Electronics assemblers who change jobs often need an electric tape feeder for 8 mm EIA-481 tape. It stands in a bank on a pick-and-place machine and presents one component at a time to the nozzle. It peels off the cover film and sends the empty tape down behind the table. One operator, standing at the rear, fits the feeder by hand and changes reels while it stays in its slot. The room is at 15 to 35 °C, and the components are sensitive to static.

The machine is given. Its T-slot takes a neck 6 mm wide and a foot 9 x 2 mm, 5 mm deep in all. The table top ends 175 mm behind the stop face. Two 5 mm holes, 6 mm deep, lie 9.5 and 64 mm above the table, the lower in a face 5 mm nearer the operator. The pick point is 92.5 mm behind the stop face and 120.2 mm above the table. A fixed lip 267 mm behind the stop face, its top 49.5 mm below the table, has a front flank undercut by 20°. Four contacts at 2.54 mm pitch, in the table's rear face and centred 43.5 mm below its top, carry power and RS-485.

We build small electromechanical units, 4,000 of these a year. Assembly is by hand, and tooling must pay back within three years.

| Target | Limit |
|---|---|
| Slot pitch, bank full | 16 mm |
| Length x height, without reel | 650 x 400 mm |
| Height above the tape | 2 mm |
| Mass without reel | 2 kg |
| Tape | up to 2.5 mm deep; steps of 2 and 4 mm |
| Reel | 178 to 330 mm, up to 14.4 mm wide, 0.6 kg, bore 13 mm |
| Lift of reel hub for loading | 100 mm or more |
| 4 mm step | 100 ms |
| Pocket position | ±0.05 mm |
| Cover film peel | up to 1.5 N |
| Effort to release feeder | 25 N |
| Sideways push at reel | 50 N, no lasting bend |
| Supply | 24 V DC, 1.5 A peak |
| Factory cost | €250 |

---

**What the slot and the tape ask for**

Width rules everything. A back wall of 2 mm and a tape lane of 8.5 mm use 10.5 of the 16 mm. I set the body at 15 mm and let only the reel arm's fittings reach 15.7 mm.

I allow 3 N for the drag of a full reel and the track. The sprocket has 56 teeth, so its pitch radius is 56 x 4 / 2π = 35.65 mm and the tape asks for 107 N·mm. The other loads are the 6 N reel, the film peel and the 50 N knock at the reel.

**Where the reel can hang**

An upright arm would put the reel's hub about 150 mm above the tape, against a limit of 2 mm. An arm reaching straight back would put the hub 753 mm behind the front. A fixed hanger below would leave the hub 310 mm under the tape at every reel change. So the arm hangs, and swings 60° rearward on a 17 mm pivot. This lifts the hub 134 mm toward the operator. A sprung pawl locks it in both positions.

From the arm the tape climbs a 14° track to the nose. Film drive and control board lie below that track.

**Driving the tape inside its own width**

A gear train and motor beside the lane would make the feeder about 21 mm wide: 10.5 + 3.8 + 6.5. I put the train under the track instead, within the lane's width, and sink a flat stepper, 46 mm across and 6.5 mm thick, into the frame's front.

The stepper gives about 14 N·mm running, far too little to drive the sprocket directly. Three spur stages of module 0.5 give 40/20 x 48/20 x 63/18 = 16.8. At 85% efficiency that is 200 N·mm, against 107 for the tape and 15 for the felt brake. It also makes 200 x 16.8 / 56 = 60 full steps for each 4 mm.

Backlash would spoil the position if I measured at the motor. The last mesh has 0.06 mm of play at a radius of 15.75 mm, which is 0.14 mm at the tape. A magnetic reader therefore looks at the sprocket's own teeth, at 4 / 512 = 0.008 mm a count. Two felt pads hold the sprocket against drifting through the play.

One 1 mm stainless plate carries the bores that set all the centre distances. The gears are nitrided 42CrMo4. The two intermediate gears turn on bronze posts.

**Holding the pocket still while the film leaves**

A hinged guide of hardened 17-4PH, 0.8 mm thick, roofs the track. Its peel edge lies 3 mm before the pick point, and it lifts 18° for threading, up to a stop cast into the frame. A sprung latch wedges it down on its seat. Under the tape, a leaf of 0.2 mm spring strip with one crown presses the pocket to the roof.

The film folds back to a sprung tension lever with a light gate, then runs into two meshing gears. A spur drive could run back and slacken the film when the motor stops, so I use a worm at 50:1. With an assumed efficiency of 0.3, the pull is 3 N·mm x 50 x 0.3 / 14.4 mm = 3.1 N. At 3,800 rpm the film moves at 115 mm/s, faster than the tape's 100 mm/s.

**Staying put on the table**

The rail runs in the T-slot, and two hardened pins enter the machine's holes. A sprung hook rides over the lip, and its undercut heel wedges the feeder forward. The operator pushes a lever forward to lift the hook through a crank and link. The spring reaches about 32 N, so the grip needs roughly 32 x 19 / 36 = 17 N plus friction.

**Two castings and a pressed arm**

The cost aim settles the structure. Milling frame and bracket from plate would repeat hours of cutting 4,000 times a year, so both are die-cast in A380. Seats, bores and threads are then machined. The castings carry draft, rounded roots and walls of about 2 mm. One casting for the whole body would be nearly 550 mm long; two shorter ones lap and join with three M3 screws. The rear bracket's deck is 4.5 mm thick, sunk to 3 mm under the arm.

The reel arm is S355, 1.5 mm thick. A flat strip would bend too easily, so it is embossed 1.5 mm. It is also cranked back 3 mm, which brings the reel into line with the tape shoe.

**How the rest is made**

- **Flat covers and plates** are laser-cut, which needs no dedicated tool. The gear plate is the exception: its drawn thread collars justify a progressive die, and its main bores are reamed afterwards.
- **Small brackets** are bent from laser-cut blanks.
- **Pins, posts, sleeves and rollers** are turned.
- **Gears of the feed train** are hobbed; the sprocket's teeth are wire-cut after hardening, so that heat cannot move them.
- **Housings, handle and film gears** are moulded with draft. Control cover and film housing are an antistatic PC-ABS.
- **Idler carrier and tape shoe** are zinc castings, because each joins several levels in one piece.

I buy both motors, the sprocket bearings, reader, light gate, contacts, washers, dowels and screws.

**Putting it together**

1. Press the locating pins into the frame and screw on the rail.
2. Build the gears on their plate, then fit plate, axle, motor, reader and sprocket.
3. Fit the contacts and join the rear bracket.
4. Add hook, link and lever, then film motor, board and leads.
5. Add film housing, film gears and the finished handle.
6. Hang the finished reel arm and close the control cover.
7. Fit back cover, tape leaf, side plates and lower cover; guide and latch come last. The guide goes in on a slant, between its stop and the chute's lip.

**Check against the brief**

- **Slot:** met by the feeder itself on nominal sizes, at 15.7 mm with 0.3 mm left; whether the 230 mm arm hangs that straight is to be tested. The swinging parts turn about axes across the feeder, so they do not widen it.
- **Length and height:** met at work, 578 x 345 mm. Height is also met with the guide lifted: 30° would take it to about 425 mm, so a stop ends the lift at 18°, at 345 + 80 x sin 18° / sin 30° = 394 mm. That leaves less room for threading, which is to be tried. Length is missed while the feeder is open for loading: the raised arm makes it about 765 mm long. I ask the buyer whether 765 mm is allowed during a reel change.
- **Height above the tape:** met, 0.8 mm with the guide shut.
- **Mass:** met at an estimated 1.5 kg.
- **Tape:** both steps are met, as 30 and 60 motor steps. Tape 2.5 mm deep fits the 3 mm channel, but it works the leaf at an estimated 860 MPa; its life is to be tested.
- **Reel:** diameter met; a 330 mm reel clears the entry roller by 2 mm. Width missed: reels up to 12.4 mm stay in the slot, but one of 14.4 mm stands 1.8 mm into the next, whose arm must be out of the way. This keeps the full lane and a stiff arm: 16 - 14.4 leaves only 1.6 mm for an arm 3 mm deep. I ask the buyer whether the next slot can stay empty beside such reels.
- **Hub lift:** met, 134 mm. Raised and hanging hubs are 230 mm apart, so neighbouring 330 mm reels overlap; if one can't slip off, the arm must swing further.
- **Step time:** to be tested. At 100 mm/s, 4 mm takes 40 ms plus the ramps.
- **Pocket position:** to be tested. Across the tape, teeth of 1.15 x 0.8 mm leave a 1.5 mm feed hole about ±0.1 mm of play; if the tape's pull doesn't centre the hole on them, they must be thicker. Along the tape, the reader resolves 0.008 mm; ±10 °C adds 92.5 x 10 x 0.000021 = 0.02 mm.
- **Film peel:** to be tested, with 3.1 N calculated. The light gate stops the motor at 1.5 N, which leaves nothing for friction at the peel edge, so its flag must clear later.
- **Release effort:** to be tested, with 17 N calculated before friction.
- **Sideways push:** to be tested. I estimate that the arm first yields near 65 N. Arm and bracket together give about 0.7 mm a newton, so a knocked reel will lean on its neighbours.
- **Supply:** not shown. Two coils at 0.5 A and the film motor at its 0.33 A limit take 1.33 A. Logic must fit in the other 0.17 A, and the capacitor's inrush, with the motors still off, in 1.5 A; both are to be worked out.
- **Static:** open. Film gears, both film rollers and handle need antistatic grades too, and the path to earth measuring.
- **Cost:** not costed, nor is the tooling's payback over 12,000 feeders; both sums are due before release. Die-cast structure, untooled flat parts and standard motors serve it.

One hazard remains. The film gears stay open for threading, so fingers can reach them. At its current limit the motor gives 4.5 N·mm, so they pull about 5 N, and without any friction 4.5 x 50 / 14.4 = 16 N. They need a guard that still lets the film in.

Not yet in the model that follows:

- **Buyer's two answers:** needed before release.
- **Gear guard, later gate flag, antistatic grades for film parts and handle:** still to be added.

design.py (build123d, millimetres) builds the pieces and their assembly, and ends with product, the parts list, where each made piece names the folder of its shop programs. Its other words: bodies: what moves as one, the first standing still; joins: how the copies of a body hold; joints: a tree, each at 0 in the pose drawn; after: joints that move first; flexible: thin and springy; stops: copies that meet at the end of a range; loops: pins that close a linkage; couples: gears, screws, belts and cables; followers: pushed along until they touch; springs: their two ends; order: each copy with the way it comes from, and how far; show: about six seconds of the product at work; stands: false if it is held, hung or bolted down; mounted: what a wall, door or bench holds; along: threaded on before the wire is fixed; pushed: stays until it is moved on; part_of: the larger machine; carries: the load of its use; yearly: how many are made in a year; spec: the ratings, loads, sizes and flows of such a product; drives: what moves each axis; tools: tool points with their payload; harnesses: wires and cables with their ends, holds and runs, cut to length. Part 1 of 5:

FILE: design.py
"""Electric SMT tape feeder for 8 mm tape, with a swinging reel arm.

Pieces are drawn as seen from the gear side: x toward the pick end and v (their y) up, both from the sprocket's axis, and
w (their z) from the back face toward the viewer. An outline is a list of corners, (x, v) or (x, v, radius).
"""
from functools import cache
from math import acos, atan2, cos, degrees, dist, hypot, pi, radians, sin, tan

from build123d import *


def polar(r, angle, about=(0, 0)):
    return about[0] + r * cos(radians(angle)), about[1] + r * sin(radians(angle))


def heading(a, b):
    return degrees(atan2(b[1] - a[1], b[0] - a[0]))


def plus(a, b):
    return a[0] + b[0], a[1] + b[1]


def minus(a, b):
    return (a[0] - b[0], a[1] - b[1], *a[2:])


def turned(point, angle, about=(0, 0)):
    return polar(dist(point[:2], about), heading(about, point) + angle, about)


def apex(a, ra, b, rb):
    """The point ra from a and rb from b, to the right of the line from a to b."""
    d = dist(a, b)
    return polar(ra, heading(a, b) - degrees(acos((ra**2 + d**2 - rb**2) / (2 * ra * d))), a)


def box(x0, v0, x1, v1, r=0):
    return [(x0, v0, r), (x1, v0, r), (x1, v1, r), (x0, v1, r)]


def beside(line, gap, closed=False):
    """The line that runs gap to the left of this one."""
    out = []
    for k, p in enumerate(line):
        come, go = heading(line[k - 1], p), heading(p, line[(k + 1) % len(line)])
        if not closed and k in (0, len(line) - 1):
            come = go = come if k else go
        turn = (go - come + 180) % 360 - 180
        r = max(p[2] - (gap if turn > 0 else -gap), 0.6) if turn and len(p) > 2 and p[2] else 0
        out.append((*polar(gap / cos(radians(turn / 2)), come + turn / 2 + 90, p), r))
    return out


def anticlockwise(outline):
    area = sum(a[0] * b[1] - b[0] * a[1] for a, b in zip(outline, [*outline[1:], outline[0]]))
    return list(outline) if area > 0 else list(outline)[::-1]


def inset(outline, gap):
    return beside(anticlockwise(outline), gap, closed=True)


def band(line, width):
    """The outline of a strip along a centre line."""
    return beside(line, width / 2) + beside(line, -width / 2)[::-1]


def rounded(outline, radius):
    """The outline with no corner sharper than this."""
    return [(*p[:2], max(radius, *p[2:], 0)) for p in outline]


def bent(line, thickness, radius):
    """The section of sheet bent along a middle line, with one inside radius."""
    sides = []
    for side in (1, -1):
        row = [p[:2] for p in beside(line, side * thickness / 2)]
        for k in range(1, len(line) - 1):
            turn = (heading(line[k], line[k + 1]) - heading(line[k - 1], line[k]) + 180) % 360 - 180
            row[k] += (radius if turn * side > 0 else radius + thickness,)
        sides += row[::side]
    return sides


def meshing(centre, teeth, mate, mate_teeth, mate_phase):
    """The angle of a gear's first tooth at which it meshes with its mate."""
    line = heading(mate, centre)
    return (line + 180 + 180 / teeth + (line - mate_phase) * mate_teeth / teeth) % (360 / teeth)


# ---- Levels across the feeder, fits and screws
AXLE_Z = 308.5  # the sprocket's axis above the tip of the reel arm
WIDTH, FULL_WIDTH = 15, 15.7  # of the body, and over the reel arm's fittings: all stays within a slot of 16, so a feeder is drawn from a full bank
BACK = 2  # back wall; the tape runs in front of it
TAPE, TAPE_HOLES, TAPE_PITCH = 8, 1.75, 4  # EIA-481 carrier tape: width, edge to feed holes, hole pitch
LANE = TAPE + 0.5  # tape track 8.5
FACE = BACK + LANE
WEB = FACE - 2  # inside of the frame's face
HOLE_LINE = BACK + (LANE - TAPE) / 2 + TAPE_HOLES
POCKET_LINE = HOLE_LINE + 3.5
CAST_DRAFT, CORE_DRAFT, MOULD_DRAFT, CAST_R, ROOT_R, SMALL_ROOT_R = 1.5, 2.5, 1, 0.6, 0.5, 0.4
RUN, MOULDED_RUN, PRESS, PIN_PRESS, KNURL_PRESS, END_PLAY, LEAD_IN = 0.04, 0.1, 0.02, 0.03, 0.08, 0.1, 0.15
PITCH = {1.6: 0.35, 2: 0.4, 2.5: 0.45, 3: 0.5, 4: 0.7}
CLEAR = {1.6: 1.8, 2: 2.2, 2.5: 2.7, 3: 3.2, 4: 4.3}
SUNK_HEAD = 2.24  # ISO 10642 head, in diameters
PAN_HEAD = {1.6: (3.2, 1.3), 2: (4, 1.6), 4: (8, 3.1)}  # ISO 7045
BUTTON_HEAD = {2.5: (4.7, 1.4), 3: (5.7, 1.65), 4: (7.6, 2.2)}  # ISO 7380
NUT = {2: (4, 1), 3: (5.5, 2.4), 4: (7, 3.2)}  # ISO 4035, and two of ISO 4032
WASHER = {1.6: (4, 0.3), 2: (5, 0.5), 3: (9, 0.8), 4: (12, 1)}  # ISO 7089, DIN 137 pressed flat, and two of ISO 7093
INSERT_D, INSERT_L = 3, 3
SLEEVE_SEAT = 1  # a pivot sleeve stands so deep in its boss
POST_D, POST_HEAD_D, POST_GROOVE_D, POST_GROOVE_AT = 3, 3.8, 2, 4  # the post that a spring's fixed end hooks on
STUD_D, STUD_HEAD_D, STUD_GROOVE_D, STUD_GROOVE_AT = 2, 3, 1.4, 2  # the stud for its moving end
POST_GROOVE_W, POST_HEAD_T = 1, 0.8

# ---- Tape path
TRACK_ANGLE, TRACK_FROM = 14, (-170, -19.3)


def track(x, above=0):
    """The point of the sloping tape track at x."""
    return x, TRACK_FROM[1] + (x - TRACK_FROM[0]) * tan(radians(TRACK_ANGLE)) + above


def along_track(ends, sides, r):
    """A strip between two x, with its sides so far above the track."""
    return [(*track(x, above), r) for x, above, _ in box(ends[0], sides[0], ends[1], sides[1])]


SPROCKET_TEETH = 56
SPROCKET_R = SPROCKET_TEETH * TAPE_PITCH / (2 * pi)
CHANNEL = 3  # clear height for the tape and its pockets
ROOF = 36.2  # underside of the tape guide
BED = ROOF - CHANNEL
CHUTE = [(20, BED + CHANNEL / 2), (58, BED + CHANNEL / 2, 24), (58, -43, 38), (-112.3, -50.7, 112), (-168, -136)]  # empty tape
RIM_W, LOWER_COVER_T = 12.5, 1  # the lower cover is the chute's lid
CHUTE_FLOOR = RIM_W - LANE
CHUTE_RAMP = [(15, 0), (15, BACK), (10, BACK, 100), (-110, CHUTE_FLOOR, 100), (-180, CHUTE_FLOOR), (-180, 0)]  # x and w: its floor rises over the supply leads
CHUTE_LIP = 44  # the guide's deflector passes it on its slanting way in

# ---- Frame
REAR, JOINT, STEP, POST, FRONT, PAD = -166, -168, -86, 82.5, 88, 92.5  # places along x
TOP, SEAT, FILM_BOTTOM, KEEL = 35, -84, -125.5, -132.5  # heights
PAD_V = (-51, 1.5)
STOCK, CUTTER_R = 0.6, 3.5  # left on cast faces that are milled; where their cuts run out
SEAT_FROM = STEP + 4
FRAME_WALL, LEDGE, BACK_COVER_T = 2.3, 1.1, 1.5
RAMP = [(*track(-68), 15), (-32, BED, 30)]
FRAME_NOSE = [(POST, PAD_V[1], 1), (PAD + STOCK, PAD_V[1], 1), (PAD + STOCK, PAD_V[0], 1), (FRONT, PAD_V[0] - 1.5, 1), (FRONT, SEAT + 2, 1),
              (POST, SEAT - STOCK, 2), (STEP, SEAT - STOCK, 1), (STEP, KEEL, 1), (REAR, KEEL, 1)]
LAP_X, LAP_W, LAP_TOP, LAP_GAP = -155, 3, -21, 0.3  # the rear bracket laps under the frame
FRAME_BODY = [(REAR, ROOF), (POST, ROOF, 1), *FRAME_NOSE]
FRAME_PLATE = [(REAR, LAP_TOP), (JOINT, LAP_TOP), (JOINT, TOP), (POST, TOP), *FRAME_NOSE]
TRACK_WAY = [track(-175), *RAMP, (CHUTE_LIP, BED), (CHUTE_LIP, 45, 2), (-175, 45)]  # open above the track
DRIVE_CASE = [track(-175), *RAMP, *beside(CHUTE, -CHANNEL / 2)[1:], (-175, -135)]  # between track and chute; hollow from the back
BLIND_LAP_SCREW, LAP_TAPPED, LAP_BOSS_D = (-160, -27), 6.6, 6.5
LAP_SCREWS = [BLIND_LAP_SCREW, (-160, -60), (-163, -121.5)]
TUNNEL, TUNNEL_WIDTH, TUNNEL_W = [(-143, -86), (-128, -98)], 10, CHUTE_FLOOR - 1.2  # leads pass behind the chute
SEAT_CORES = [box(x0, SEAT + 2, x1, SEAT + 6, 1.5) for x0, x1 in ((-85, -79), (-73, -68.5), (-62.5, -7), (-1, 45), (51, 61))]  # between the screws of rail and cover
NOSE_CORES = [box(67, -82, 85.5, -77.5, 1.5), box(80.5, -71.5, 85.5, -51, 1.5), box(80.5, -17, 90, -2, 1.5),
              [(80.5, -48, 1.5), (90, -48, 1.5), (90, -29, 1.5), (86.5, -29, 1.5), (86.5, -23, 1.5), (80.5, -23, 1.5)],
              [(62, 0, 1.5), (80, 0, 1.5), (80, 16.5, 1.5), (75, 16.5, 1), (75, 24.5, 1.5), (62, 24.5, 1.5)],
              [(48, 33.5, 1.2), (58.5, 27, 3), (80, 27, 1.5), (80, 33.5, 1.5)]]  # between the seats of pins and spring
OUT_X, OUT_V = -180, -140  # clear of the frame's rear edge and keel
HEEL_WEB = box(OUT_X, OUT_V, -150, -111.5)  # takes the lowest screws of lap and film housing
LAP_SHOULDER = box(OUT_X, LAP_TOP - 1, LAP_X + 1, 0, 1.5)
LAP_SEAT = box(OUT_X, FILM_BOTTOM - 0.6, LAP_X + LAP_GAP, LAP_TOP + LAP_GAP, 1.5)
CHUTE_RIB = [(-155.5, -87.5, 1), (-123, -58, 4), (-123, -43, 5), (-111, -43, 5), (-111, -70), (-155.5, -116)]
CHUTE_RIB_GROOVE, CHUTE_RIB_GROOVE_WIDTH, CHUTE_RIB_W = [(-115.5, -51), (-115.5, -61.5, 3), (-132.5, -74, 60), (-149, -91.5)], 2.4, 13.5
BACK_COVER_SCREWS = [(-133.5, -20), (-137, -51.5), (-104, -53.5), (-106, -20), (-74, -16.5), (47, -23.5)]  # tapped through
BACK_COVER_SCREWS += [(44, 19), (-42, 14), (-150, -76)]
BLIND_COVER_SCREWS = BACK_COVER_SCREWS[-1:]
RIB_W = 5.5
RIB, BRIDGE = (2, RIB_W), (3.5, BACK_COVER_T)  # thickness and level
BOSS_RIBS = [(104, 9, RIB), (-50, 25, RIB), (-65, 5, BRIDGE), (104, 15.5, RIB), (104, 19.5, RIB)]  # way and length from the first five bosses to a wall
WALL_LUG = rounded(band([polar(r, -35, BACK_COVER_SCREWS[5]) for r in (-3, 9)], 6), 2.9)  # the sixth stands in the wall
SPROCKET_GAP = box(-18, BED - 3, 18, ROOF + 3, 1)  # where the teeth come up through the track
GAUGE_HOLES = [(8, -39), (-51, -41.5), (36, -34)]
CABLE_CLAMP_SCREWS, CLAMPED_BUNDLE = [(-90.5, -28.5), (-105, -33)], 2.6
COVER_GAP, REBATE_GAP = 0.2, 0.6  # between mouldings; round the back cover
COVER_RELIEF, COVER_RELIEF_W = 7, 0.5  # width and floor of the back cover's blind reliefs, for the axle's screw and the supply leads

# ---- Lower cover, side plates, rail, pins and connector
LOWER_COVER_TOP, RIM_TOP = 10, -0.5
LOWER_EDGE = [(-102.5, KEEL + 0.5, 1), (-102.5, -120, 1), (-88, -120, 1), (-88, -77.5, 1), (80, -77.5, 2)]


def under_chute(side, top):
    """From the level top down to the keel, so far outside the chute's middle line, and back along the lower edge."""
    line, way = beside(CHUTE, side), heading(*CHUTE[-2:])
    heel = polar((line[-2][1] - LOWER_EDGE[0][1]) / -sin(radians(way)), way, line[-2])
    return [(line[1][0], top, 1), *line[2:4], (*heel, 1), *LOWER_EDGE]


LOWER_COVER = [*under_chute(-CHANNEL / 2 - END_PLAY, LOWER_COVER_TOP), (80, 0, 20), (76, LOWER_COVER_TOP, 4)]
LOWER_RIM = [*under_chute(CHANNEL / 2, RIM_TOP), (80, RIM_TOP, 1)]
RIM_WALL = 2.1
LOWER_COVER_SCREWS, LOWER_EAR_R = [(-110, -127), (-65.5, -80.5), (64, -80.5)], 3
LOWER_RIBS, LOWER_RIB_T, HEEL_FLOOR = [-60, 0, 40], 2.6, box(OUT_X, OUT_V, LAP_X + 2.5, -110)  # across the hollow under the cover; its floor over the lap
SIDE_PLATE_T = 0.8
SIDE_PLATE = [(-73, 5.5, 1), (-50, 5.5), (-21, 8.5, 1), (-21, 18, 4.4), (-12, 18, 4.4), (-12, 11.5, 1), (32, 11.5, 1), (32, 6.5, 2), (39.5, 6.5, 2), (39.5, 11, 1),
              (59, 11, 1), (59, TOP, 1), (-66, TOP, 5), (-73, 33, 1)]
SIDE_PLATE_SCREWS = [(35.7, 9.8), (-52, 8.2)]
CHUTE_PLATE = [(59.3, 25.7, 1), (POST, 25.7, 1), (POST, 10, 1), (75, 10, 1), (75, RIM_TOP + 0.1, 1), (45, RIM_TOP + 0.1, 1), (45, 10, 1), (59.3, 10, 0.6)]
CHUTE_PLATE_SCREW = (50.5, 5)
RAIL_X, RAIL_FOOT_FROM, RAIL_H, RAIL_FOOT_H = (SEAT_FROM, POST), -10, 5, 2
RAIL_W, RAIL_NECK, RAIL_FOOT, RAIL_TAPPED = 5.5, 6, 9, 6.5  # its middle, its widths and the depth of its screws' holes
RAIL_SCREWS, RAIL_SLOTS, RAIL_SLOT_H, RAIL_STUD, RAIL_LEAD_IN = [-76, -4, 48], [(-37, 8), (-19, 5)], 2.5, -53, (5, 1)
PINS, PIN_D, PIN_SEAT_D, PIN_SEAT_L, PIN_OUT = [(PAD, -20), (FRONT - STOCK, -74.5)], 5, 3, 6, 5
EARTH_SCREW = (89.5, -26)  # takes an earthing lead at the loading bench
CONNECTOR, CONNECTOR_W = box(-101, KEEL - 0.5, -83.5, -122), (4.5, 9.5)
CONNECTOR_SEAT, CONNECTOR_LEAD_WAY = box(-102, OUT_V, -81, -121.3, 1), box(-100, KEEL, -91, -115, 1)  # in the frame
CONNECTOR_V, CONNECTOR_PITCH, CONNECTOR_PIN, CONNECTOR_TAILS = -127.5, 2.54, 1, -95.5
CONNECTOR_REACH = (1.5, 1.5, 1.5, 2.3)  # of each contact
CONNECTOR_SCREWS, CONNECTOR_CLAMP, CONNECTOR_CLAMP_T = [(-97.5, -125.5), (-92, -129)], box(-101.5, KEEL, STEP, -122, 1.5), 1

# ---- Tape guide, its latch and the tape support
GUIDE_T, GUIDE_R, GUIDE_BACK, GUIDE_FRONT = 0.8, 1.2, 0, FACE + SIDE_PLATE_T + 0.3  # sheet and bend radius; w of the back of each flange
GUIDE_RELIEF = GUIDE_T + 1.5 * END_PLAY
GUIDE_HINGE, GUIDE_HUB_R, GUIDE_BACK_HUB_R, GUIDE_LIFT = (-78, 9.5), 7.5, 4, 18  # the lifted guide stays below 400
GUIDE_X, GUIDE_HEM, GUIDE_BEND = (-53, POST), 26, ROOF - GUIDE_R
GUIDE_BAR, GUIDE_BAR_D, GUIDE_EYE, GUIDE_EYE_D, GUIDE_NECK_R = (92, 30.5), 2, (-66, 12), 1.6, 3
GUIDE_EAR = [(94.5, GUIDE_BEND, 2.4), (94.5, 28, 2.4), (POST, 28, 0.9), (POST, GUIDE_HEM, 0.9)]
GUIDE_HEEL = (GUIDE_X[0], GUIDE_BEND - 1.5, GUIDE_NECK_R)
GUIDE_FRONT_FLANGE = [(GUIDE_X[0], GUIDE_BEND), *GUIDE_EAR, (-30, GUIDE_HEM, 6), (-62, 6.5, 1), (-74, 6.5), (-74, 10.5), GUIDE_HEEL]
GUIDE_BACK_FLANGE = [(GUIDE_X[0], GUIDE_BEND), *GUIDE_EAR, (64, GUIDE_HEM, 2), (58, BED, 2), (-34, BED, 6), (-70, 6.5, 3), (-78, 6.5),
                     polar(GUIDE_BACK_HUB_R, 127, GUIDE_HINGE), GUIDE_HEEL]
GUIDE_STOP = [turned(GUIDE_BACK_FLANGE[k], GUIDE_LIFT, GUIDE_HINGE) for k in (-1, -2)]  # the edge of the frame's relief that the open guide meets
GUIDE_SWEEP = [*GUIDE_STOP, (GUIDE_HINGE[0], 5.5), (-69, 5.5, 2), (-31, BED - 0.5, 2), (56, BED - 0.5, 2), (62, GUIDE_HEM - 0.5, 2), (96, GUIDE_HEM - 0.5), (96, 40)]
GUIDE_LEAD_IN, GUIDE_LEAD_IN_X = [(TOP - 2, GUIDE_RELIEF), (TOP, BACK), (TOP, GUIDE_RELIEF)], 50  # v and w of the slope that steers the closing guide's back flange
HINGE_LUG = [(*track(-86.5, CHANNEL), 1), (*track(-73.2, CHANNEL), 2), (-73.2, 33.5, 1), (-86.5, 31, 2)]
HINGE_LUG_CORE = [(-84.5, 7.3, 1.3), (-81.3, 7.3, 1.3), (-81.3, 13.3, 3), (-75.3, 13.3, 1.5), (-75.3, 29, 1.5), (-84.5, 29, 1.5)]
HINGE_PIN_D, HINGE_PIN_HEAD = 3, (8, 1.2)
HINGE_LUG_W = GUIDE_FRONT - END_PLAY
HINGE_LEAD_D, HINGE_LEADS = 2, [(0, 5), (HINGE_LUG_W, 7)]  # cast from both sides to lead the drill
PICK_WINDOW = (-3, 4)  # peel edge and front edge; the peel edge is 5.6 long and open at both ends, for the 5.5 cover film of EIA-481 tape
TOOTH_SLOT = (10, 1.6)  # half length, width
FILM_SLIT, FILM_SLIT_WIDTH = [(-30, 38), (-30, 33, 4), (-27, 29.5)], 0.8  # it ends the threading slot, along which a new film is drawn to the peel edge
DEFLECTOR, DEFLECTOR_W = [(35, ROOF + GUIDE_T / 2), (36.5, ROOF + GUIDE_T / 2), (42, 34.8)], (3.8, 8.4)  # turns the tape into the chute
GUIDE_SPRING_X, GUIDE_SPRING_W, GUIDE_TAB_V, GUIDE_POST_V = -66, 13, 4.2, -12
GUIDE_TAB_NECK, GUIDE_TAB_HEAD = 2.2, box(GUIDE_SPRING_X - 3, WIDTH - 1.2, GUIDE_SPRING_X + 3, WIDTH, 0.4)  # x and w of the T that the spring hooks on
LATCH_PIVOT, LATCH_W, LATCH_T, LATCH_SWING, LATCH_BORE = (89.5, 6.5), 4.6, 5, 9, 4  # pressed right back, its head meets the frame
LATCH_WEDGE, LATCH_TAKE_UP = 6, 3  # degrees: the hook wedges the guide onto the frame with 9 N, and may close so much further before its heel stops it
LATCH_GRIP = minus(polar(GUIDE_BAR_D / 2, 90 + LATCH_WEDGE, GUIDE_BAR), LATCH_PIVOT)
LATCH_THROAT, LATCH_LIP = [polar(reach, LATCH_WEDGE, LATCH_GRIP) for reach in (-2.1, 2.3)]
LATCH_NOSE, LATCH_BACK, LATCH_BASE, LATCH_RAMP = polar(0.4, 90, LATCH_LIP), -2.5, -4.6, 35
LATCH_PEAK = (LATCH_BACK, LATCH_NOSE[1] + (LATCH_NOSE[0] - LATCH_BACK) * tan(radians(LATCH_RAMP)), 0.4)  # the whole head is a ramp, down which the bar pushes it back from its heel stop
LATCH = [turned((3, -5.1), LATCH_TAKE_UP), (0, LATCH_BASE), turned((-2.3, LATCH_BASE), -LATCH_SWING), (-3.5, 3, 3), (LATCH_BACK, 7, 3), LATCH_PEAK, LATCH_NOSE,
         LATCH_LIP, (*LATCH_THROAT, SMALL_ROOT_R), (LATCH_THROAT[0], 21.5, 0.6), (3.5, 19.5, 1), (3.5, -2, 3)]
LATCH_LUG, LATCH_CAP = box(POST - 1, 0, PAD, 10.5, 2.5), (6.5, 0.8)
LATCH_SPRING_V, LATCH_SPRING_SEATS, LATCH_SPRING_HOLE, LATCH_NOTCH = 21, (78.5, 89.5), (4.3, 3.9), 4.8
SUPPORT_T, SUPPORT_W, SUPPORT_BED, SUPPORT_X, SUPPORT_SCREW = 0.2, (5.2, 10.2), BED - 2.5, (-26, 9), -19.5
SUPPORT_SHELF = [(-36, ROOF), (-36, SUPPORT_BED - FRAME_WALL), (SUPPORT_X[1] + 1, SUPPORT_BED - FRAME_WALL, 2), (SUPPORT_X[1] + 8, ROOF)]  # of the frame, under its bed
SUPPORT_BOSS, SUPPORT_TAPPED = box(SUPPORT_SCREW - 2.2, SUPPORT_BED - 6.5, SUPPORT_SCREW + 2.2, SUPPORT_BED, 1.5), 5
SUPPORT_FOOT, SUPPORT_R = SUPPORT_BED + SUPPORT_T / 2, 7
SUPPORT = [(-22.5, SUPPORT_FOOT), (-16.5, SUPPORT_FOOT), (0.3, ROOF + 0.15), (4.5, ROOF - 0.8)]  # its one crown lies under the pick point

# ---- Feed drive: 40/20 x 48/20 x 63/18 = 16.8, so 60 motor steps feed 4 mm
MODULE, BACKLASH = 0.5, 0.03
MOTOR_PINION, FIRST_WHEEL, FIRST_PINION, SECOND_WHEEL, SECOND_PINION, SPROCKET_GEAR = 20, 40, 20, 48, 18, 63
FEED_RATIO = FIRST_WHEEL / MOTOR_PINION * SECOND_WHEEL / FIRST_PINION * SPROCKET_GEAR / SECOND_PINION
AXLE, MOTOR = (0, 0), (-29.5, -18.5)
SECOND = polar(MODULE * (SECOND_PINION + SPROCKET_GEAR) / 2, -86)
FIRST = apex(MOTOR, MODULE * (MOTOR_PINION + FIRST_WHEEL) / 2, SECOND, MODULE * (FIRST_PINION + SECOND_WHEEL) / 2)
GEAR_T, REAR_GEARS, FRONT_GEARS = 1.2, 4.7, 6.1
GEAR_PLATE_T, COLLAR_H = 1, 0.8
GEAR_PLATE_W = WEB - GEAR_PLATE_T
GEAR_PLATE = [(-57, -1, 3), (-14, 11, 3), (4, 11, 5), (13, -5, 4), (8, -28, 5), (-5, -35, 3), (-45.5, -44.7, 3.5)]
GEAR_PLATE_SCREWS = [polar(11, 142), polar(11, -38)]
PINION_L, PINION_HUB_D, PINION_RECESS_D = GEAR_PLATE_W - END_PLAY - REAR_GEARS, 7, 5.5
HUB_PRESS, MOTOR_PINION_L = 0.05, PINION_L - END_PLAY  # the hubs have a straight knurl, which bites into their wheels
GEAR_POST_D, GEAR_POST_HEAD, FIRST_POST_SEAT_D, SECOND_POST_SEAT_D = 4, (5.2, 0.5), 2, 3
SPROCKET_T, SPROCKET_ROOT, SPROCKET_TIP, TOOTH, TOOTH_TIP = 0.8, 35.1, 36.9, 1.15, 0.4  # three teeth at a time stand in the 1.5 feed holes, and share the play
TOOTH_KNEE, TOOTH_BEVEL = 36.15, 0.15  # beyond the knee a tooth tapers on all four sides
TOOTH_FLANK = [(SPROCKET_ROOT, TOOTH / 2, 0.3), (TOOTH_KNEE, TOOTH / 2, 1.5), (SPROCKET_TIP, TOOTH_TIP / 2, 0)]
SPROCKET_TOOTH = [*[(r, -half, radius) for r, half, radius in TOOTH_FLANK], *TOOTH_FLANK[::-1]]
SPROCKET_RIM = [(TOOTH_KNEE, 0), (SPROCKET_TIP + END_PLAY, TOOTH_BEVEL), (SPROCKET_TIP + END_PLAY, SPROCKET_T - TOOTH_BEVEL), (TOOTH_KNEE, SPROCKET_T)]
SPROCKET_WINDOWS, SPROCKET_WINDOW_D = [polar(21.5, 30 * k) for k in range(12)], 8  # less inertia for the stepper
SPROCKET_W, SPROCKET_ROOM_D = HOLE_LINE - SPROCKET_T / 2, 2 * SPROCKET_TIP + 0.8
HUB_D, SPROCKET_SCREWS = 12, [polar(10, 120 * k) for k in range(3)]
BEARING_BORE, BEARING_D, BEARING_T, BEARING_RING_D, BEARINGS_W = 5, 8, 2.5, 6.2, (1.8, 4.7)  # MR85ZZ
PRELOAD_T = 0.4
BEARING_SEAT_D, BEARING_LAND_D = BEARING_D - PRESS / 2, 7.2  # N7
AXLE_END, AXLE_D, AXLE_TAPPED = BEARINGS_W[0] - PRELOAD_T, 4, 5.5
AXLE_SCREW_L, AXLE_SCREW_HEAD = 4, (6, 0.8)
SECOND_POST_END = WIDTH - 0.8
STUD_SOCKET = {3: (1.5, 1.8), 4: (2, 2.2)}  # across flats and depth: a key holds post and axle while their nuts are turned
FELT_D, FELT_T, FELT_AT, FELT_FRICTION = 7, 1, 30, 0.22  # two pads on the sprocket's back hold it within the backlash
DRAG_T, DRAG_WIDTH, DRAG_HUB_D, DRAG_ROOT, DRAG_PRESS = 0.15, 6, (13, 20), 18, 1.1  # the leaf that presses each pad with so many N
FELT_PADS, DRAG_SCREWS = [[polar(r, angle) for angle in (0, 180)] for r in (FELT_AT, 15)]
READER_SCREWS, READER_W = [(22, -31), (29, -33)], 5.8
READER = [(15, -18.5, 1), (17.5, -34, 2), (31, -36.7, 2.5), (33, -30, 2), (26, -18.5, 1)]
READER_EYE, READER_GAP = polar((SPROCKET_ROOT + SPROCKET_TIP) / 2, -47), 0.5
MOTOR_D, MOTOR_HUB_D, MOTOR_PILOT_D, MOTOR_SHAFT_D, MOTOR_FLAT, MOTOR_EAR_R = 46, 27, 12, 4, 1.5, 2.6
MOTOR_RECESS_D, MOTOR_RECESS = 9, 0.5  # round the end of its shaft
MOTOR_SCREWS = [polar(25.5, 59 + 90 * k, MOTOR) for k in range(4)]
GEAR_PLATE_BORES = [(AXLE, AXLE_D), (SECOND, SECOND_POST_SEAT_D), (FIRST, FIRST_POST_SEAT_D), (MOTOR, MOTOR_PILOT_D)]
MOTOR_LUG_ANGLE, MOTOR_LUG, MOTOR_OUTLET = 196, (32, 21), (40.5, 9)  # reach and width
MOTOR_LEADS, MOTOR_LEAD_SLOT = polar(34, MOTOR_LUG_ANGLE, MOTOR), (28.5, 39.5, 6)  # the leads are soldered on through this slot

# ---- Rear bracket, control cover and board
HOUSING_REAR, HOUSING_SPLIT, HOUSING_FRONT, HOUSING_BOTTOM = -344, -234.5, -169.5, -127.5
WALL, EDGE_R = 1.5, 0.7
DUCT = 15  # the strip of the cover that carries the leads over the film drive
CONTROL_COVER = [(HOUSING_REAR, HOUSING_BOTTOM, 1), (HOUSING_SPLIT, HOUSING_BOTTOM, 1), (*track(HOUSING_SPLIT, -DUCT), 12), (*track(HOUSING_FRONT, -DUCT), 1),
                 (*track(HOUSING_FRONT), 1), (*track(HOUSING_REAR), 17)]
COVER_SCREWS = [track(-316, -5.2), track(-255.5, -5.2), track(-181, -5.2), (-336.5, -122), (-243.5, -122)]
BOSS_D, COVER_BOSS_W = 5, 12.5
# Reel, shoe and entry roller share one lane. From it the tape runs straight, 0.7 degrees out of the side plane, through mouth and fence to the side plate.
FILM_WAY_X, FENCE_W = -174, (11.7, 13)  # the cover's front end is sunk for the film
FENCE = along_track((FILM_WAY_X + 1, REAR + 1.5), (-3, CHANNEL + 0.5), 1.2)  # the film takes a quarter turn and slides flat over it, with the tape behind it
LABEL, LABEL_DEPTH, LABEL_GAP = box(-335.5, -115.5, -244, -68, 1.5), 0.1, 0.3
BOARD, BOARD_W, BOARD_T, SHIELD_T = box(-324, -116, -241, -72, 2), 7, 1, 0.25
BOARD_SCREWS = [(x, v) for x in (-320, -245) for v in (-112, -87)]
SHIELD, SHIELD_HOLE_D = inset(BOARD, -0.6), 3
SOCKETS = {"handle": ("J5", -300), "encoder": ("J3", -286.5), "supply": ("J1", -274), "feed motor": ("J2", -260), "film motor": ("J4", -248)}  # x along its top edge
SUPPLY_RELIEF, SUPPLY_RELIEF_DEPTH = box(-7, -33, 10, 2, 1), 0.3  # in the cover, over the supply socket and its reservoir capacitor
PINOUTS = {"supply": ["+24V", "BUS_A", "BUS_B", "GND"], "feed motor": ["COIL_A1", None, "COIL_A2", "COIL_B1", None, "COIL_B2"], "film motor": ["FILM_1", "FILM_2"],
           "encoder": ["+3V3", "ENC_A", "ENC_B", "ENC_Z", "GND"], "handle": ["+3V3", "GATE", "KEY_FEED", "KEY_BACK", "KEY_PITCH", "LAMP", "GND"]}
TRACK_RIB_X, TRACK_RIB = (-286.5, -178.5), (5, 7.8)  # roof of the track: its ends, and its sides above the track
LEAD_GROOVE_X, LEAD_GROOVE = -300, 4  # the keypad's leads cross behind the tape
LEAD_WAY = box(LEAD_GROOVE_X - LEAD_GROOVE / 2, -60, LEAD_GROOVE_X + LEAD_GROOVE / 2, -37, 1.5)
BRACKET_RIB, BRACKET_RIB_WIDTH, BRACKET_RIB_W = [(-394, -16), (-372.5, -76.5, 12), (-347.5, -87.5)], 4, 5.2
DECK, NECK = 4.5, 3
MOUTH_W, MOUTH_END = (DECK, DECK + LANE), -272  # the tape enters between deck and handle
TRACK_BED = rounded([track(MOUTH_END, -COVER_GAP), track(STEP, -COVER_GAP), (STEP, TOP), (HOUSING_REAR, TOP), (HOUSING_REAR, 0), (-300, 0), (-287.5, -22),
                     track(-287.5, TRACK_RIB[1] + 3), *[track(x, sum(TRACK_RIB) / 2) for x in (-283, MOUTH_END)]], 1)  # the deck is sunk to the back wall here

# ---- Film drive: worm, idle wheel and drive gear give 50:1
NIP_MODULE, DRIVE_TEETH, IDLER_TEETH, WORM_WHEEL, DRIVE_WHEEL = 0.8, 36, 25, 60, 50
WHEEL_BACKLASH, TOOTH_DRAFT = 0.08, 0.5  # the nip gears taper opposite ways, which leaves an even gap that the film fills
DRIVE = (-182, -97)
IDLER = polar(NIP_MODULE * (DRIVE_TEETH + IDLER_TEETH) / 2, 180, DRIVE)
ROLLER = polar(MODULE * (WORM_WHEEL + DRIVE_WHEEL) / 2, 90, DRIVE)
WHEELS_W, FLOOR_W, NIP_W, FLANGE_W, PANEL_W = (5, 7.2), (7.4, 8.4), 8.6, 14.1, WIDTH - WALL
DRIVE_FLANGE_D, DRIVE_DIMPLES, DRIVE_DIMPLE, ROLLER_D, ROLLER_WAIST_D = 34.5, [polar(15, 110), polar(15, -70)], (2, 0.4), 17.5, 15.5
GEAR_BOSS_D, GEAR_BOSS_W, GEAR_BORE, GEAR_CAP_W, GEAR_CAP_T, GEAR_RECESS_D = 8, 4.5, 5, 13.7, 0.8, 11
DRIVE_DISH = [(0, GEAR_CAP_W - END_PLAY), (GEAR_RECESS_D / 2 - 0.1, GEAR_CAP_W - END_PLAY, ROOT_R), (GEAR_RECESS_D / 2, 14.7, 0.3), (10.5, 14.7, 1), (11.5, 14.1, 1), (12.5, WIDTH),
              (0, WIDTH)]  # radius and w of the recess and the ring groove in its face
DRIVE_CORE = [(GEAR_BOSS_D / 2, GEAR_BOSS_W), (4.15, 12.2, EDGE_R), (6, 12.2, 1), (7, 13.1, 1), (10.7, 13.1, 1), (10.85, GEAR_BOSS_W)]  # and of the hollow in its back
IDLER_CORE_D = 15
FILM_HOUSING = [(HOUSING_SPLIT - 2, FILM_BOTTOM, 1), (HOUSING_FRONT, FILM_BOTTOM), (*track(HOUSING_FRONT, -DUCT - 0.2), 1), (*track(HOUSING_SPLIT - 2, -DUCT - 0.2), 12)]
GEAR_BAY = [(-233, -135), (-233, -88, 2), (-213, -66.5, 45), (REAR - 1, -66), (REAR - 1, -135)]
FILM_WAY = [(FILM_WAY_X, -68), (FILM_WAY_X, -30), (REAR + 1, -30), (REAR + 1, -65.5), (REAR - 1, -65.5), (REAR - 1, -68)]  # from the fence to the roller
FILM_FLOOR_TOP, TUB_TOP = -43, track(HOUSING_FRONT, -DUCT - WALL)[1]
TUB_EDGE = [(HOUSING_SPLIT - WALL, FILM_BOTTOM), (REAR - COVER_GAP, FILM_BOTTOM), (REAR - COVER_GAP, FILM_FLOOR_TOP), (HOUSING_FRONT, FILM_FLOOR_TOP), (HOUSING_FRONT, TUB_TOP),
            (HOUSING_SPLIT - WALL, TUB_TOP)]
FILM_SKIRT = box(HOUSING_SPLIT, FILM_BOTTOM, -181, -90)  # its rear and bottom sides stand on the bracket
ROLLER_BAY_D = 19.5
STRIPPER = [(-203, FILM_BOTTOM), (-196, -108.5), (-167.8, -108.5), (-167.8, FILM_BOTTOM)]  # lifts the film off the drive gear; it leaves 4 to the carrier's toe
STRIPPER_CORE = [(-200.7, FILM_BOTTOM + WALL, EDGE_R), (-194.8, -109.7, EDGE_R), (-182, -116, 18), (-169.2, -109.7, EDGE_R), (-169.2, FILM_BOTTOM + WALL, EDGE_R)]
TAB, TAB_W, TAB_SCREWS = box(-168, -118, -156.5, -66, 1), 12.5, [(-162.3, -92 + 20 * k) for k in (-1, 0, 1)]
TAB_RISER = [(-169, FLOOR_W[0]), (REAR - COVER_GAP - 0.1, FLOOR_W[0]), (REAR - COVER_GAP, TAB_W), (TAB[0][0], TAB_W), (TAB[0][0] - 0.1, FLOOR_W[1], ROOT_R),
             (-169, FLOOR_W[1])]  # x and w of the wall between floor and tab
TAB_NOTCH = box(DRIVE[0], DRIVE[1] - 6, REAR + 0.4, DRIVE[1] + 6, ROOT_R)  # that wall is open where the drive gear's teeth come near
WORM_D, WORM_BACKLASH, WORM_FROM, WORM_HUB, WORM_RELIEF, WORM_L, WORM_SCREW_AT, WORM_SCREW_L = 6, 0.1, 1.2, 3.8, 2.5, 14.5, 1.9, 2.5
FILM_MOTOR_OFF, FILM_MOTOR_W = 11, 6.2  # its face from the wheel's axis; level of its shaft
FILM_MOTOR = (ROLLER[0] - FILM_MOTOR_OFF, ROLLER[1] + (MODULE * WORM_WHEEL + WORM_D) / 2)
N30_W, N30_H, N30_GEARS, N30_CAN, N30_SHAFT, N30_FLAT, N30_SHAFT_L = 12, 10, 9, 20, 3, 2.5, 10
FILM_MOTOR_BED = inset(band([FILM_MOTOR, polar(N30_GEARS + N30_CAN, 180, FILM_MOTOR)], N30_W), -END_PLAY)
FILM_MOTOR_WAY = rounded(inset(FILM_MOTOR_BED, -0.8), 0.8)
WORM_WAY = rounded(band([polar(N30_GEARS + N30_CAN + 2.5, 180, FILM_MOTOR), polar(WORM_FROM + WORM_L + 1, 0, FILM_MOTOR)], WORM_D + 2.5), 1)  # in the bracket's deck
STRAP_X, STRAP_WIDTH, STRAP_T, STRAP_W, STRAP_REACH = -207, 7, 0.5, 5.5, 9.5
STRAP_GAP = 0.5  # under its feet, so that the screws draw it down on the motor
STRAP_FOOT_W = STRAP_W + STRAP_GAP
STRAP_SCREWS = [(STRAP_X, FILM_MOTOR[1] + side * STRAP_REACH) for side in (-1, 1)]
CARRIER, CARRIER_SWING, CARRIER_W, CARRIER_HUB_D, CARRIER_BORE = (-219, -116), 8, (7.1, NIP_W - END_PLAY, 13), 11, 6
CARRIER_PLATE = [(-5, -2), (-8, 9, 3), (0, 28, 3), (13, 24), (13, 14), (7, 10, 2), (4.5, 1)]  # from its pivot
CARRIER_FINGER, CARRIER_FINGER_T = [(-3.5, 1), (-6.7, 9, 3), (1.2, 28.3, 6), (11.3, 34, 4), (11.6, 41)], 2.8
CARRIER_TOE, CARRIER_PAD_D, CARRIER_CAP = box(2, -5, 13.5, -1.5, 1), 11, (16.5, 1.5)
IDLER_POST_D, IDLER_POST_W, IDLER_FACE, IDLER_RECESS_D = 6, 12.5, FLANGE_W - 0.2, 13
CARRIER_WINDOW = [(-5, -6.3, 4), (-10.2, 8, 3), (-4, 29.5, 3), (19, 27, 6), (19, 13.5, 5), (7.7, 9.3, 1), (6.3, -6.3, 5)]
CARRIER_BOSS_D, CARRIER_PEG, PEG_D, CARRIER_STOP_D = 9, polar(14, 95), 3, 4.5
CARRIER_STOP = plus(CARRIER, turned(polar((PEG_D + CARRIER_STOP_D) / 2, heading(AXLE, CARRIER_PEG) + 90, CARRIER_PEG), CARRIER_SWING))  # meets the peg when the nip is open
NIP_SPRING_X, NIP_SPRING_W, NIP_SPRING_V = -208, 10.9, (-117.5, -110.5)
NIP_CRADLE, NIP_CRADLE_W = [(-3.2, 1.5), (3.2, 1.5), (3.2, -2), (2.2, -2), (2.2, 0), (-2.2, 0), (-2.2, -2), (-3.2, -2)], 12.8  # round its fixed end

# ---- Handle, keypad and film tension lever
HANDLE_FACE, HANDLE_FOOT_W, HANDLE_WALL, HANDLE_INSIDE, HANDLE_SKIRT_W = 14, 13.5, 1.7, 12.2, 14.4
HANDLE_FRONT, HANDLE_POST, HANDLE_FOOT_X, TONGUE = JOINT - 0.5, -177.5, -287, (-148.5, 27.5)
GRIP_FROM, GRIP_ANGLE, GRIP_R = (-240, TOP), 15, 1.2


def grip(along, below=0):
    """The point so far down the sloping top of the handle, and so far under it."""
    return polar(below, GRIP_ANGLE - 90, polar(-along, GRIP_ANGLE, GRIP_FROM))


HANDLE_CROWN = [(*GRIP_FROM, 20), (*grip(84), 20), (HOUSING_REAR, -7.5, 8)]
HANDLE = [(TONGUE[0], TOP, 1.6), *HANDLE_CROWN, (HOUSING_REAR, -33.5, 12), (*track(-324, TRACK_RIB[0]), 3), track(HANDLE_FOOT_X, TRACK_RIB[0]),
          (HANDLE_FOOT_X, -26), (HANDLE_FRONT, 2.8), (HANDLE_FRONT, TONGUE[1]), (*TONGUE, 1.6)]
HANDLE_WINDOW = [(HANDLE_POST, 18.5, 1.5), (-232.5, 18.5, 10), (-307, -3, 11.5), (-307, -26.3, 11), (HANDLE_POST, 5, 4)]
HANDLE_ROOM = [(-155.2, TOP - HANDLE_WALL, 1), (*grip(-0.2, HANDLE_WALL), 18), (*grip(83.6, HANDLE_WALL), 18), (-342.3, -8.3, 6), (-342.3, -32.8, 10), (-323.5, -50.8, 1.5),
               (-288.7, -42.2, 1), (-288.7, -24, 1), (-308.8, -28.7, 12.5), (-308.8, -1.6, 13), (-232.8, 20.5, 12), (-175.8, 20.5, 0.5), (-175.8, 18.5, 0.8), (-170.2, 18.5, 0.8),
               (-170.2, 29.2, 1), (-155.2, 29.2, 1)]
HANDLE_BAR_HOLLOW = rounded([(HANDLE_FOOT_X + 0.2, -29), (HANDLE_FOOT_X + 0.2, -23.4), (HANDLE_FRONT - HANDLE_WALL, 4.8), (HANDLE_FRONT - HANDLE_WALL, 0)], 1)
HANDLE_BAND = [(-241, 40), (-241, 25), (-318.5, 5.5, 3), (-341, -19), (-350, -19), (-350, 40)]  # stands 1 proud of the face
HANDLE_BAND_CORE = rounded(band([grip(3, 5.2), grip(80, 5.2)], 5), 2)  # keeps the wall even behind it
TONGUE_CORE, TONGUE_CORE_W = box(-160, TONGUE[1] + HANDLE_WALL, TONGUE[0] - HANDLE_WALL, TOP - HANDLE_WALL, 1), 10.5  # up to the tension pivot's bearing
HANDLE_FOOT = [(-345, -45.5), (-280, -31), (-280, -65), (-345, -65)]
HANDLE_SKIRT = [track(-326, 7.4), track(-320.5, 0.4), track(HANDLE_FOOT_X, 0.4), track(HANDLE_FOOT_X, 7.4)]
HANDLE_SOLE = [track(-323.5, 4.6), track(HANDLE_FOOT_X, 4.6), track(HANDLE_FOOT_X, 6), track(-323.5, 6)]  # roof of the track behind the skirt
HANDLE_SCREWS, HANDLE_BOSS_W = [(-338.5, -27.3), (-321.3, -27.3)], 11.5
HANDLE_DOWEL, HANDLE_DOWEL_D, HANDLE_DOWEL_BOSS = (-326.5, -42), 4, (7, 6)
HANDLE_POST_SCREW, LID_SCREWS = (-173, 7.5), [(-331, -8), (-240, 20.8), (-195, 23)]
LID_EDGE = (-14, 12)  # where the lid meets the bracket at the rear and front posts
KEYS, KEY, KEY_W, KEY_PROUD, LAMP, LAMP_L = [22, 38, 54], 9, (3.5, 10), 0.5, 68, 3  # forward, back, pitch
KEY_BOARD_W, KEY_BOARD_T, KEYPAD_UNDER = 8, 1, 3.7
KEY_BOARD = [(-179, 32.5, 1), (-234, 32.5, 1), (*grip(0, 3.8), 1), (*grip(82, 3.8), 1), (-325.5, 4, 1), (-325.5, -4, 1), (-310.5, -4, 1), (*grip(70, 15.3), 3), (*grip(9, 15.3), 1),
             (-244, 25.8, 2), (-236, 26.3, 2), (-234, 21.5, 1), (-200.5, 21.5, 1), (-198, 26.8, 2), (-179, 26.8, 1)]
KEY_SOCKET = (-318, -4)
KEY_BOARD_SCREWS = [(-212, 27), grip(30, 11.5), grip(62, 11.5)]
TENSION, TENSION_SWING, TENSION_T, TENSION_W = (-152.5, 30.5), 12, 0.8, 3  # 0.9 to 2 N of film pull; at 7 degrees and 1.5 N its flag clears the gate and the motor stops
TENSION_BORE, TENSION_ROOM, TENSION_ROLLER_PLAY = 2.2, 0.6, 0.25  # its pivot runs in both frame and handle, which may stand 0.2 out of line
TENSION_TREAD, TENSION_FLANGE_D = 5.7, 15  # for cover film 5.5 wide
TENSION_ROLLER, TENSION_ROLLER_D, TENSION_NECK_D, TENSION_PIN_D = (-7, -15.5), 12, 5, 2  # this and what follows from the lever's pivot
TENSION_BRIDGE, TENSION_BRIDGE_V, TENSION_TAIL, TENSION_TAIL_V = -16, (-22, -6), -32, (-3.4, 2.2)
TENSION_CHEEK = [(-14.4, -4, 1), (6, -4, 2), (6, -22.5, 6), (-5, -25.5, 10), (-14.4, -25.5, 3)]
TENSION_ARM = [(-30.4, TENSION_TAIL_V[1]), (-27.5, TENSION_TAIL_V[1], 1), (-25.5, 0.4, 1), (-3.5, 0.4, 1), (-2, 2.4, 1.5), (2.4, 2.4, 2.2), (2.4, -20, 3), (-14.4, -24, 1),
               (-14.4, TENSION_TAIL_V[0], 1), (-30.4, TENSION_TAIL_V[0])]
TENSION_SPRING_X, TENSION_SPRING_V, TENSION_SPRING_W, TENSION_SPRING_ROOM, FLAG_W = -173, (18.5, 31.7), 6.7, 2.3, 6.4
HANDLE_FIN, LID_FIN = [band([(TENSION_SPRING_X, v) for v in ends], 1.2) for ends in ((18, 25), (18.8, 22))]  # they guide that spring
TENSION_WAY = box(HANDLE_FRONT - 3, 23.2, TONGUE[0] + 2, TOP - HANDLE_WALL)  # through the handle's wall; its lower edge stops the lever
GATE, GATE_SIZE, GATE_SLOT = (-183.6, 29), (7, 4, 3.5), (3.5, 2.6)

# ---- Clamp
LEVER, LEVER_SWING, LEVER_W, LEVER_BORE = (-359.5, -10.5), 15, (5.2, 9.9, 14), 6
LEVER_SCREW_W = LEVER_W[1] + 2 * END_PLAY
LEVER_GRIP = [(-10, -10, 9.9), (10, -10, 9.9), (11, 8, 10), (3, 13.5, 4), (-2, 22, 15), (-2.5, 36, 5), (-14, 42.5, 4), (-20.5, 32.5, 3), (-12.5, 17, 25), (-10, 3, 10)]
LEVER_STEP, LEVER_EDGE_R = [(-29, -19), (25, 52), (25, -19)], 2  # the grip stands proud of the hub
LEVER_WALL, LEVER_RIBS = 2.2, (19, 30)  # ribs across its hollow bear on the crank's blade, so far from the pivot
LEVER_BOSS_D, LEVER_BOSS_CORE = 18, [(4.2, 0), (4.5, 3.3, CAST_R), (6.9, 3.3, CAST_R), (7.2, 0)]  # of the bracket
CRANK_T, CRANK_PIN, CRANK_BLADE = 2, (1.5, -19.5), [(0, 0), (-11, 33)]
CRANK_WIDTH, BLADE_WIDTHS, CRANK_PLAY, CRANK_SECTOR_R = 9, (8, 4.4), 0.3, 8.3
CRANK_LUG_R, CRANK_LUG_FROM, CRANK_LUG_SWEEP = 5.2, -10, 45  # the lug on the bracket's boss that stops the crank both ways
HOOK, HOOK_W, HOOK_T, HOOK_PIN = (-203, -118.5), 3.7, 2, (-5, 39.5)
HOOK_HEEL, HOOK_UNDERCUT = (29, -13.5), 20  # the table's lip ends 1 below the keel, and its flank is undercut like the heel
HOOK_SHAPE = [(-4, -4.5, 4), (24, -4.5, 2), (25, -9.5, 1), (*HOOK_HEEL, 1), (*polar(5, -90 - HOOK_UNDERCUT, HOOK_HEEL), 0.5), (34.6, -14, 1), (34.6, 2.5, 4), (4.5, 3.5, 3),
              (-1.5, 43.5, 3.5), (-9.5, 43, 3.5)]
HOOK_PIVOT_D, HOOK_PIVOT_HEAD_D, HOOK_CLIP_W = 4, 5.2, HOOK_W + HOOK_T + END_PLAY
LINK_W, LINK_T, LINK_WIDTH, LINK_JOGGLE = BACK + END_PLAY, 1.5, 9, (21, 24)
LINK = [plus(LEVER, CRANK_PIN), (-324, -70, 10), plus(HOOK, HOOK_PIN)]
LINK_HORN = [(-303, -73), (-298, -95, 2.5), (-292.7, -95, 2.5), (-292.7, -73)]
LINK_PIN_D, LINK_CLIP_AT = 3, LINK_T + CRANK_T + 2 * END_PLAY
CLIP, CLIP_T = {3: (2.3, 6), 4: (3.2, 7)}, 0.6  # DIN 6799: groove and outside diameter, by shaft
CLAMP_POST, LINK_STUD = [(x, -92) for x in (-248.5, -295)]
CLAMP_SPRING_BED, CLAMP_SPRING_BED_W = rounded(band([polar(4, 180, LINK_STUD), polar(1.3, 180, CLAMP_POST)], 6), 1), 1.2
CRANK_WAY = [(-377, -23.5, 6), (-355.5, -23.5, 6), (-338, -44, 2), (-352, -53, 2)]  # the deck is sunk where the linkage moves

LINK_WAY = [(-344.2, -37.8, 1), (-321.3, -64.7, 4), (-202.3, -74, 5), (-202.3, -86, 5), (-240.5, -83, 4), (-240.5, -97, 6), (-304.5, -97, 4), (-309.5, -77.7, 3), (-331.3, -76, 12),
            (-355.6, -47.5, 1)]
HOOK_WAY = [(-208.5, OUT_V, 1), (-208.5, -117, 5), (-218.5, -80, 1), (-202.5, -80, 1), (-197.5, -113, 4), (REAR - 1, -109.5, 2), (REAR - 1, 0, 1), (STEP, 0, 1),
            (STEP, OUT_V, 1)]  # and under the frame

# ---- Reel arm; places from its pivot
ARM, ARM_SWING = (-425.5, -44.5), 60
ARM_GAP, ARM_T, EMBOSS, EMBOSS_SLOPE, EMBOSS_R, FACET = 0.2, 1.5, 1.5, 60, 1, 0.7
ARM_W = NECK + ARM_GAP
ARM_FACE, ARM_TOP = ARM_W + ARM_T, ARM_W + ARM_T + EMBOSS
ARM_CRANK, ARM_DROP = (-49, -64.5), 3  # between these heights the arm sweeps back, which brings the reel in line with the shoe
FOOT_FACE = ARM_FACE - ARM_DROP
ARM_SHAPE = [(23.5, 34.4, 33.5), (-19.2, 34.4, 33.5), (-43, -0.5, 5), (-42, -68, 200), (-57.7, -260.3, 38), (20.5, -266, 36), (63, -84, 3), (71, -79, 5), (70, -68, 5), (58, -67, 3)]
ARM_PLATEAU = [(27.5, 28, 27), (-27.5, 28, 27), (-28.5, -28, 60), (-35, -70, 100), (-49, -280), (7, -280), (25, -160, 200), (38.5, -95, 60), (38.5, -68.5, 20), (27, -37, 30)]
ARM_FACET = [(20, 10), (24.5, 8), (41, -42, 20), (40.5, -85, 30), (35, -112), (20, -112)]
ARM_CHANNEL_FROM, ARM_CHANNEL_ANGLE, ARM_CHANNEL, ARM_CHANNEL_L, ARM_DISH_D = (-12.8, -115.5), -95, 27, 190, 34
ARM_DIE = box(-80, -300, 95, 60)
ARBOR, ARBOR_D = polar(114, ARM_CHANNEL_ANGLE, ARM_CHANNEL_FROM), 12.8  # reel arbor, for the 13 bore of EIA-481 reels
ARBOR_COLLAR_D, REEL_W, REEL_T = 21, ARM_TOP - ARM_DROP + 0.2, 14.4  # the collar covers the key slots of an EIA-481 hub
# The usual reel, up to 12.4 wide, stays within the slot; a wider one needs the next feeder's arm out of its way.
ARBOR_SPIGOT_D, ENTRY_SPIGOT_D, KEEPER_SPIGOT_D, FLARE = 6, 4, 2.5, 0.6  # arbor and posts are riveted flush with the arm's back
ARM_BORE, CAP_D, CAP_TAPPED, CAP_SCREWS = 17, 24, 3.2, [polar(5.5, 45 + 90 * k) for k in range(4)]
SHIM_D, SHIM_T, WAVE_T = (37, 46), 0.5, 0.45  # a wave washer under the cap presses the arm's plateau on a PTFE ring, and takes up their tolerances
SHIM_W = ARM_W + EMBOSS - SHIM_T
ARM_JOURNAL_D = ARM_BORE - 2 * RUN  # its end stands in a seat of the bracket, which takes the shear off the screws
ARM_RIM_R, NOTCH_R, NOTCH_ANGLE, PAWL_TOOTH, NOTCH_PLAY = 30, 26, 225, 6, (0.15, 0.45)  # the index latch lies behind the arm
ARM_EDGE = beside([polar(along, heading(ARM_SHAPE[0], ARM_SHAPE[-1]), ARM_SHAPE[0]) for along in (40, 68)], END_PLAY / 2)
ARM_LUG = rounded([*ARM_EDGE, *beside(ARM_EDGE, 3)[::-1]], CAST_R)  # of the bracket: the hanging arm's front edge stops on it
ARM_BED = [(-60, 45, 1), (9, 45, 1), (9, 35.2, 1), (27.2, 27.8, 30), (53.7, -50, 1), (-60, -50, 1)]  # the deck is sunk to the neck here
ARM_EAR_R, ARM_EAR_ANGLES = 35.5, (112, 122)  # of the bracket: the raised arm stops with the pawl's hub in it
PAWL, PAWL_SWING, PAWL_W, PAWL_T, PAWL_BORE, PAWL_HUB_D, PAWL_EAR_D = (-37.5, -2), 12, 0.6, 2, 5, 10, 4.4
PAWL_SHIM_T, PAWL_STUD_W = 0.5, PAWL_W + PAWL_T + POST_GROOVE_W / 2 - STUD_GROOVE_AT
PAWL_BODY, PAWL_WIDTH, PAWL_TAIL, PAWL_TAIL_WIDTH = [PAWL, (-33, -15, 10), (-24.5, -25, 6), (-22, -38)], 7.5, (-47.5, 4.7), 4
PAWL_POST, PAWL_STUD = [(x, -35.5) for x in (2, -18.5)]
RIVET_D, RIVET_HEADS = 3.5, ((7.5, 0.5), (5.2, 0.8))
SHOE = [(-32, -58), (-32, -19, 36), (11, -19), (11, -31.5), (-12, -31.5, 20), (-12, -58)]
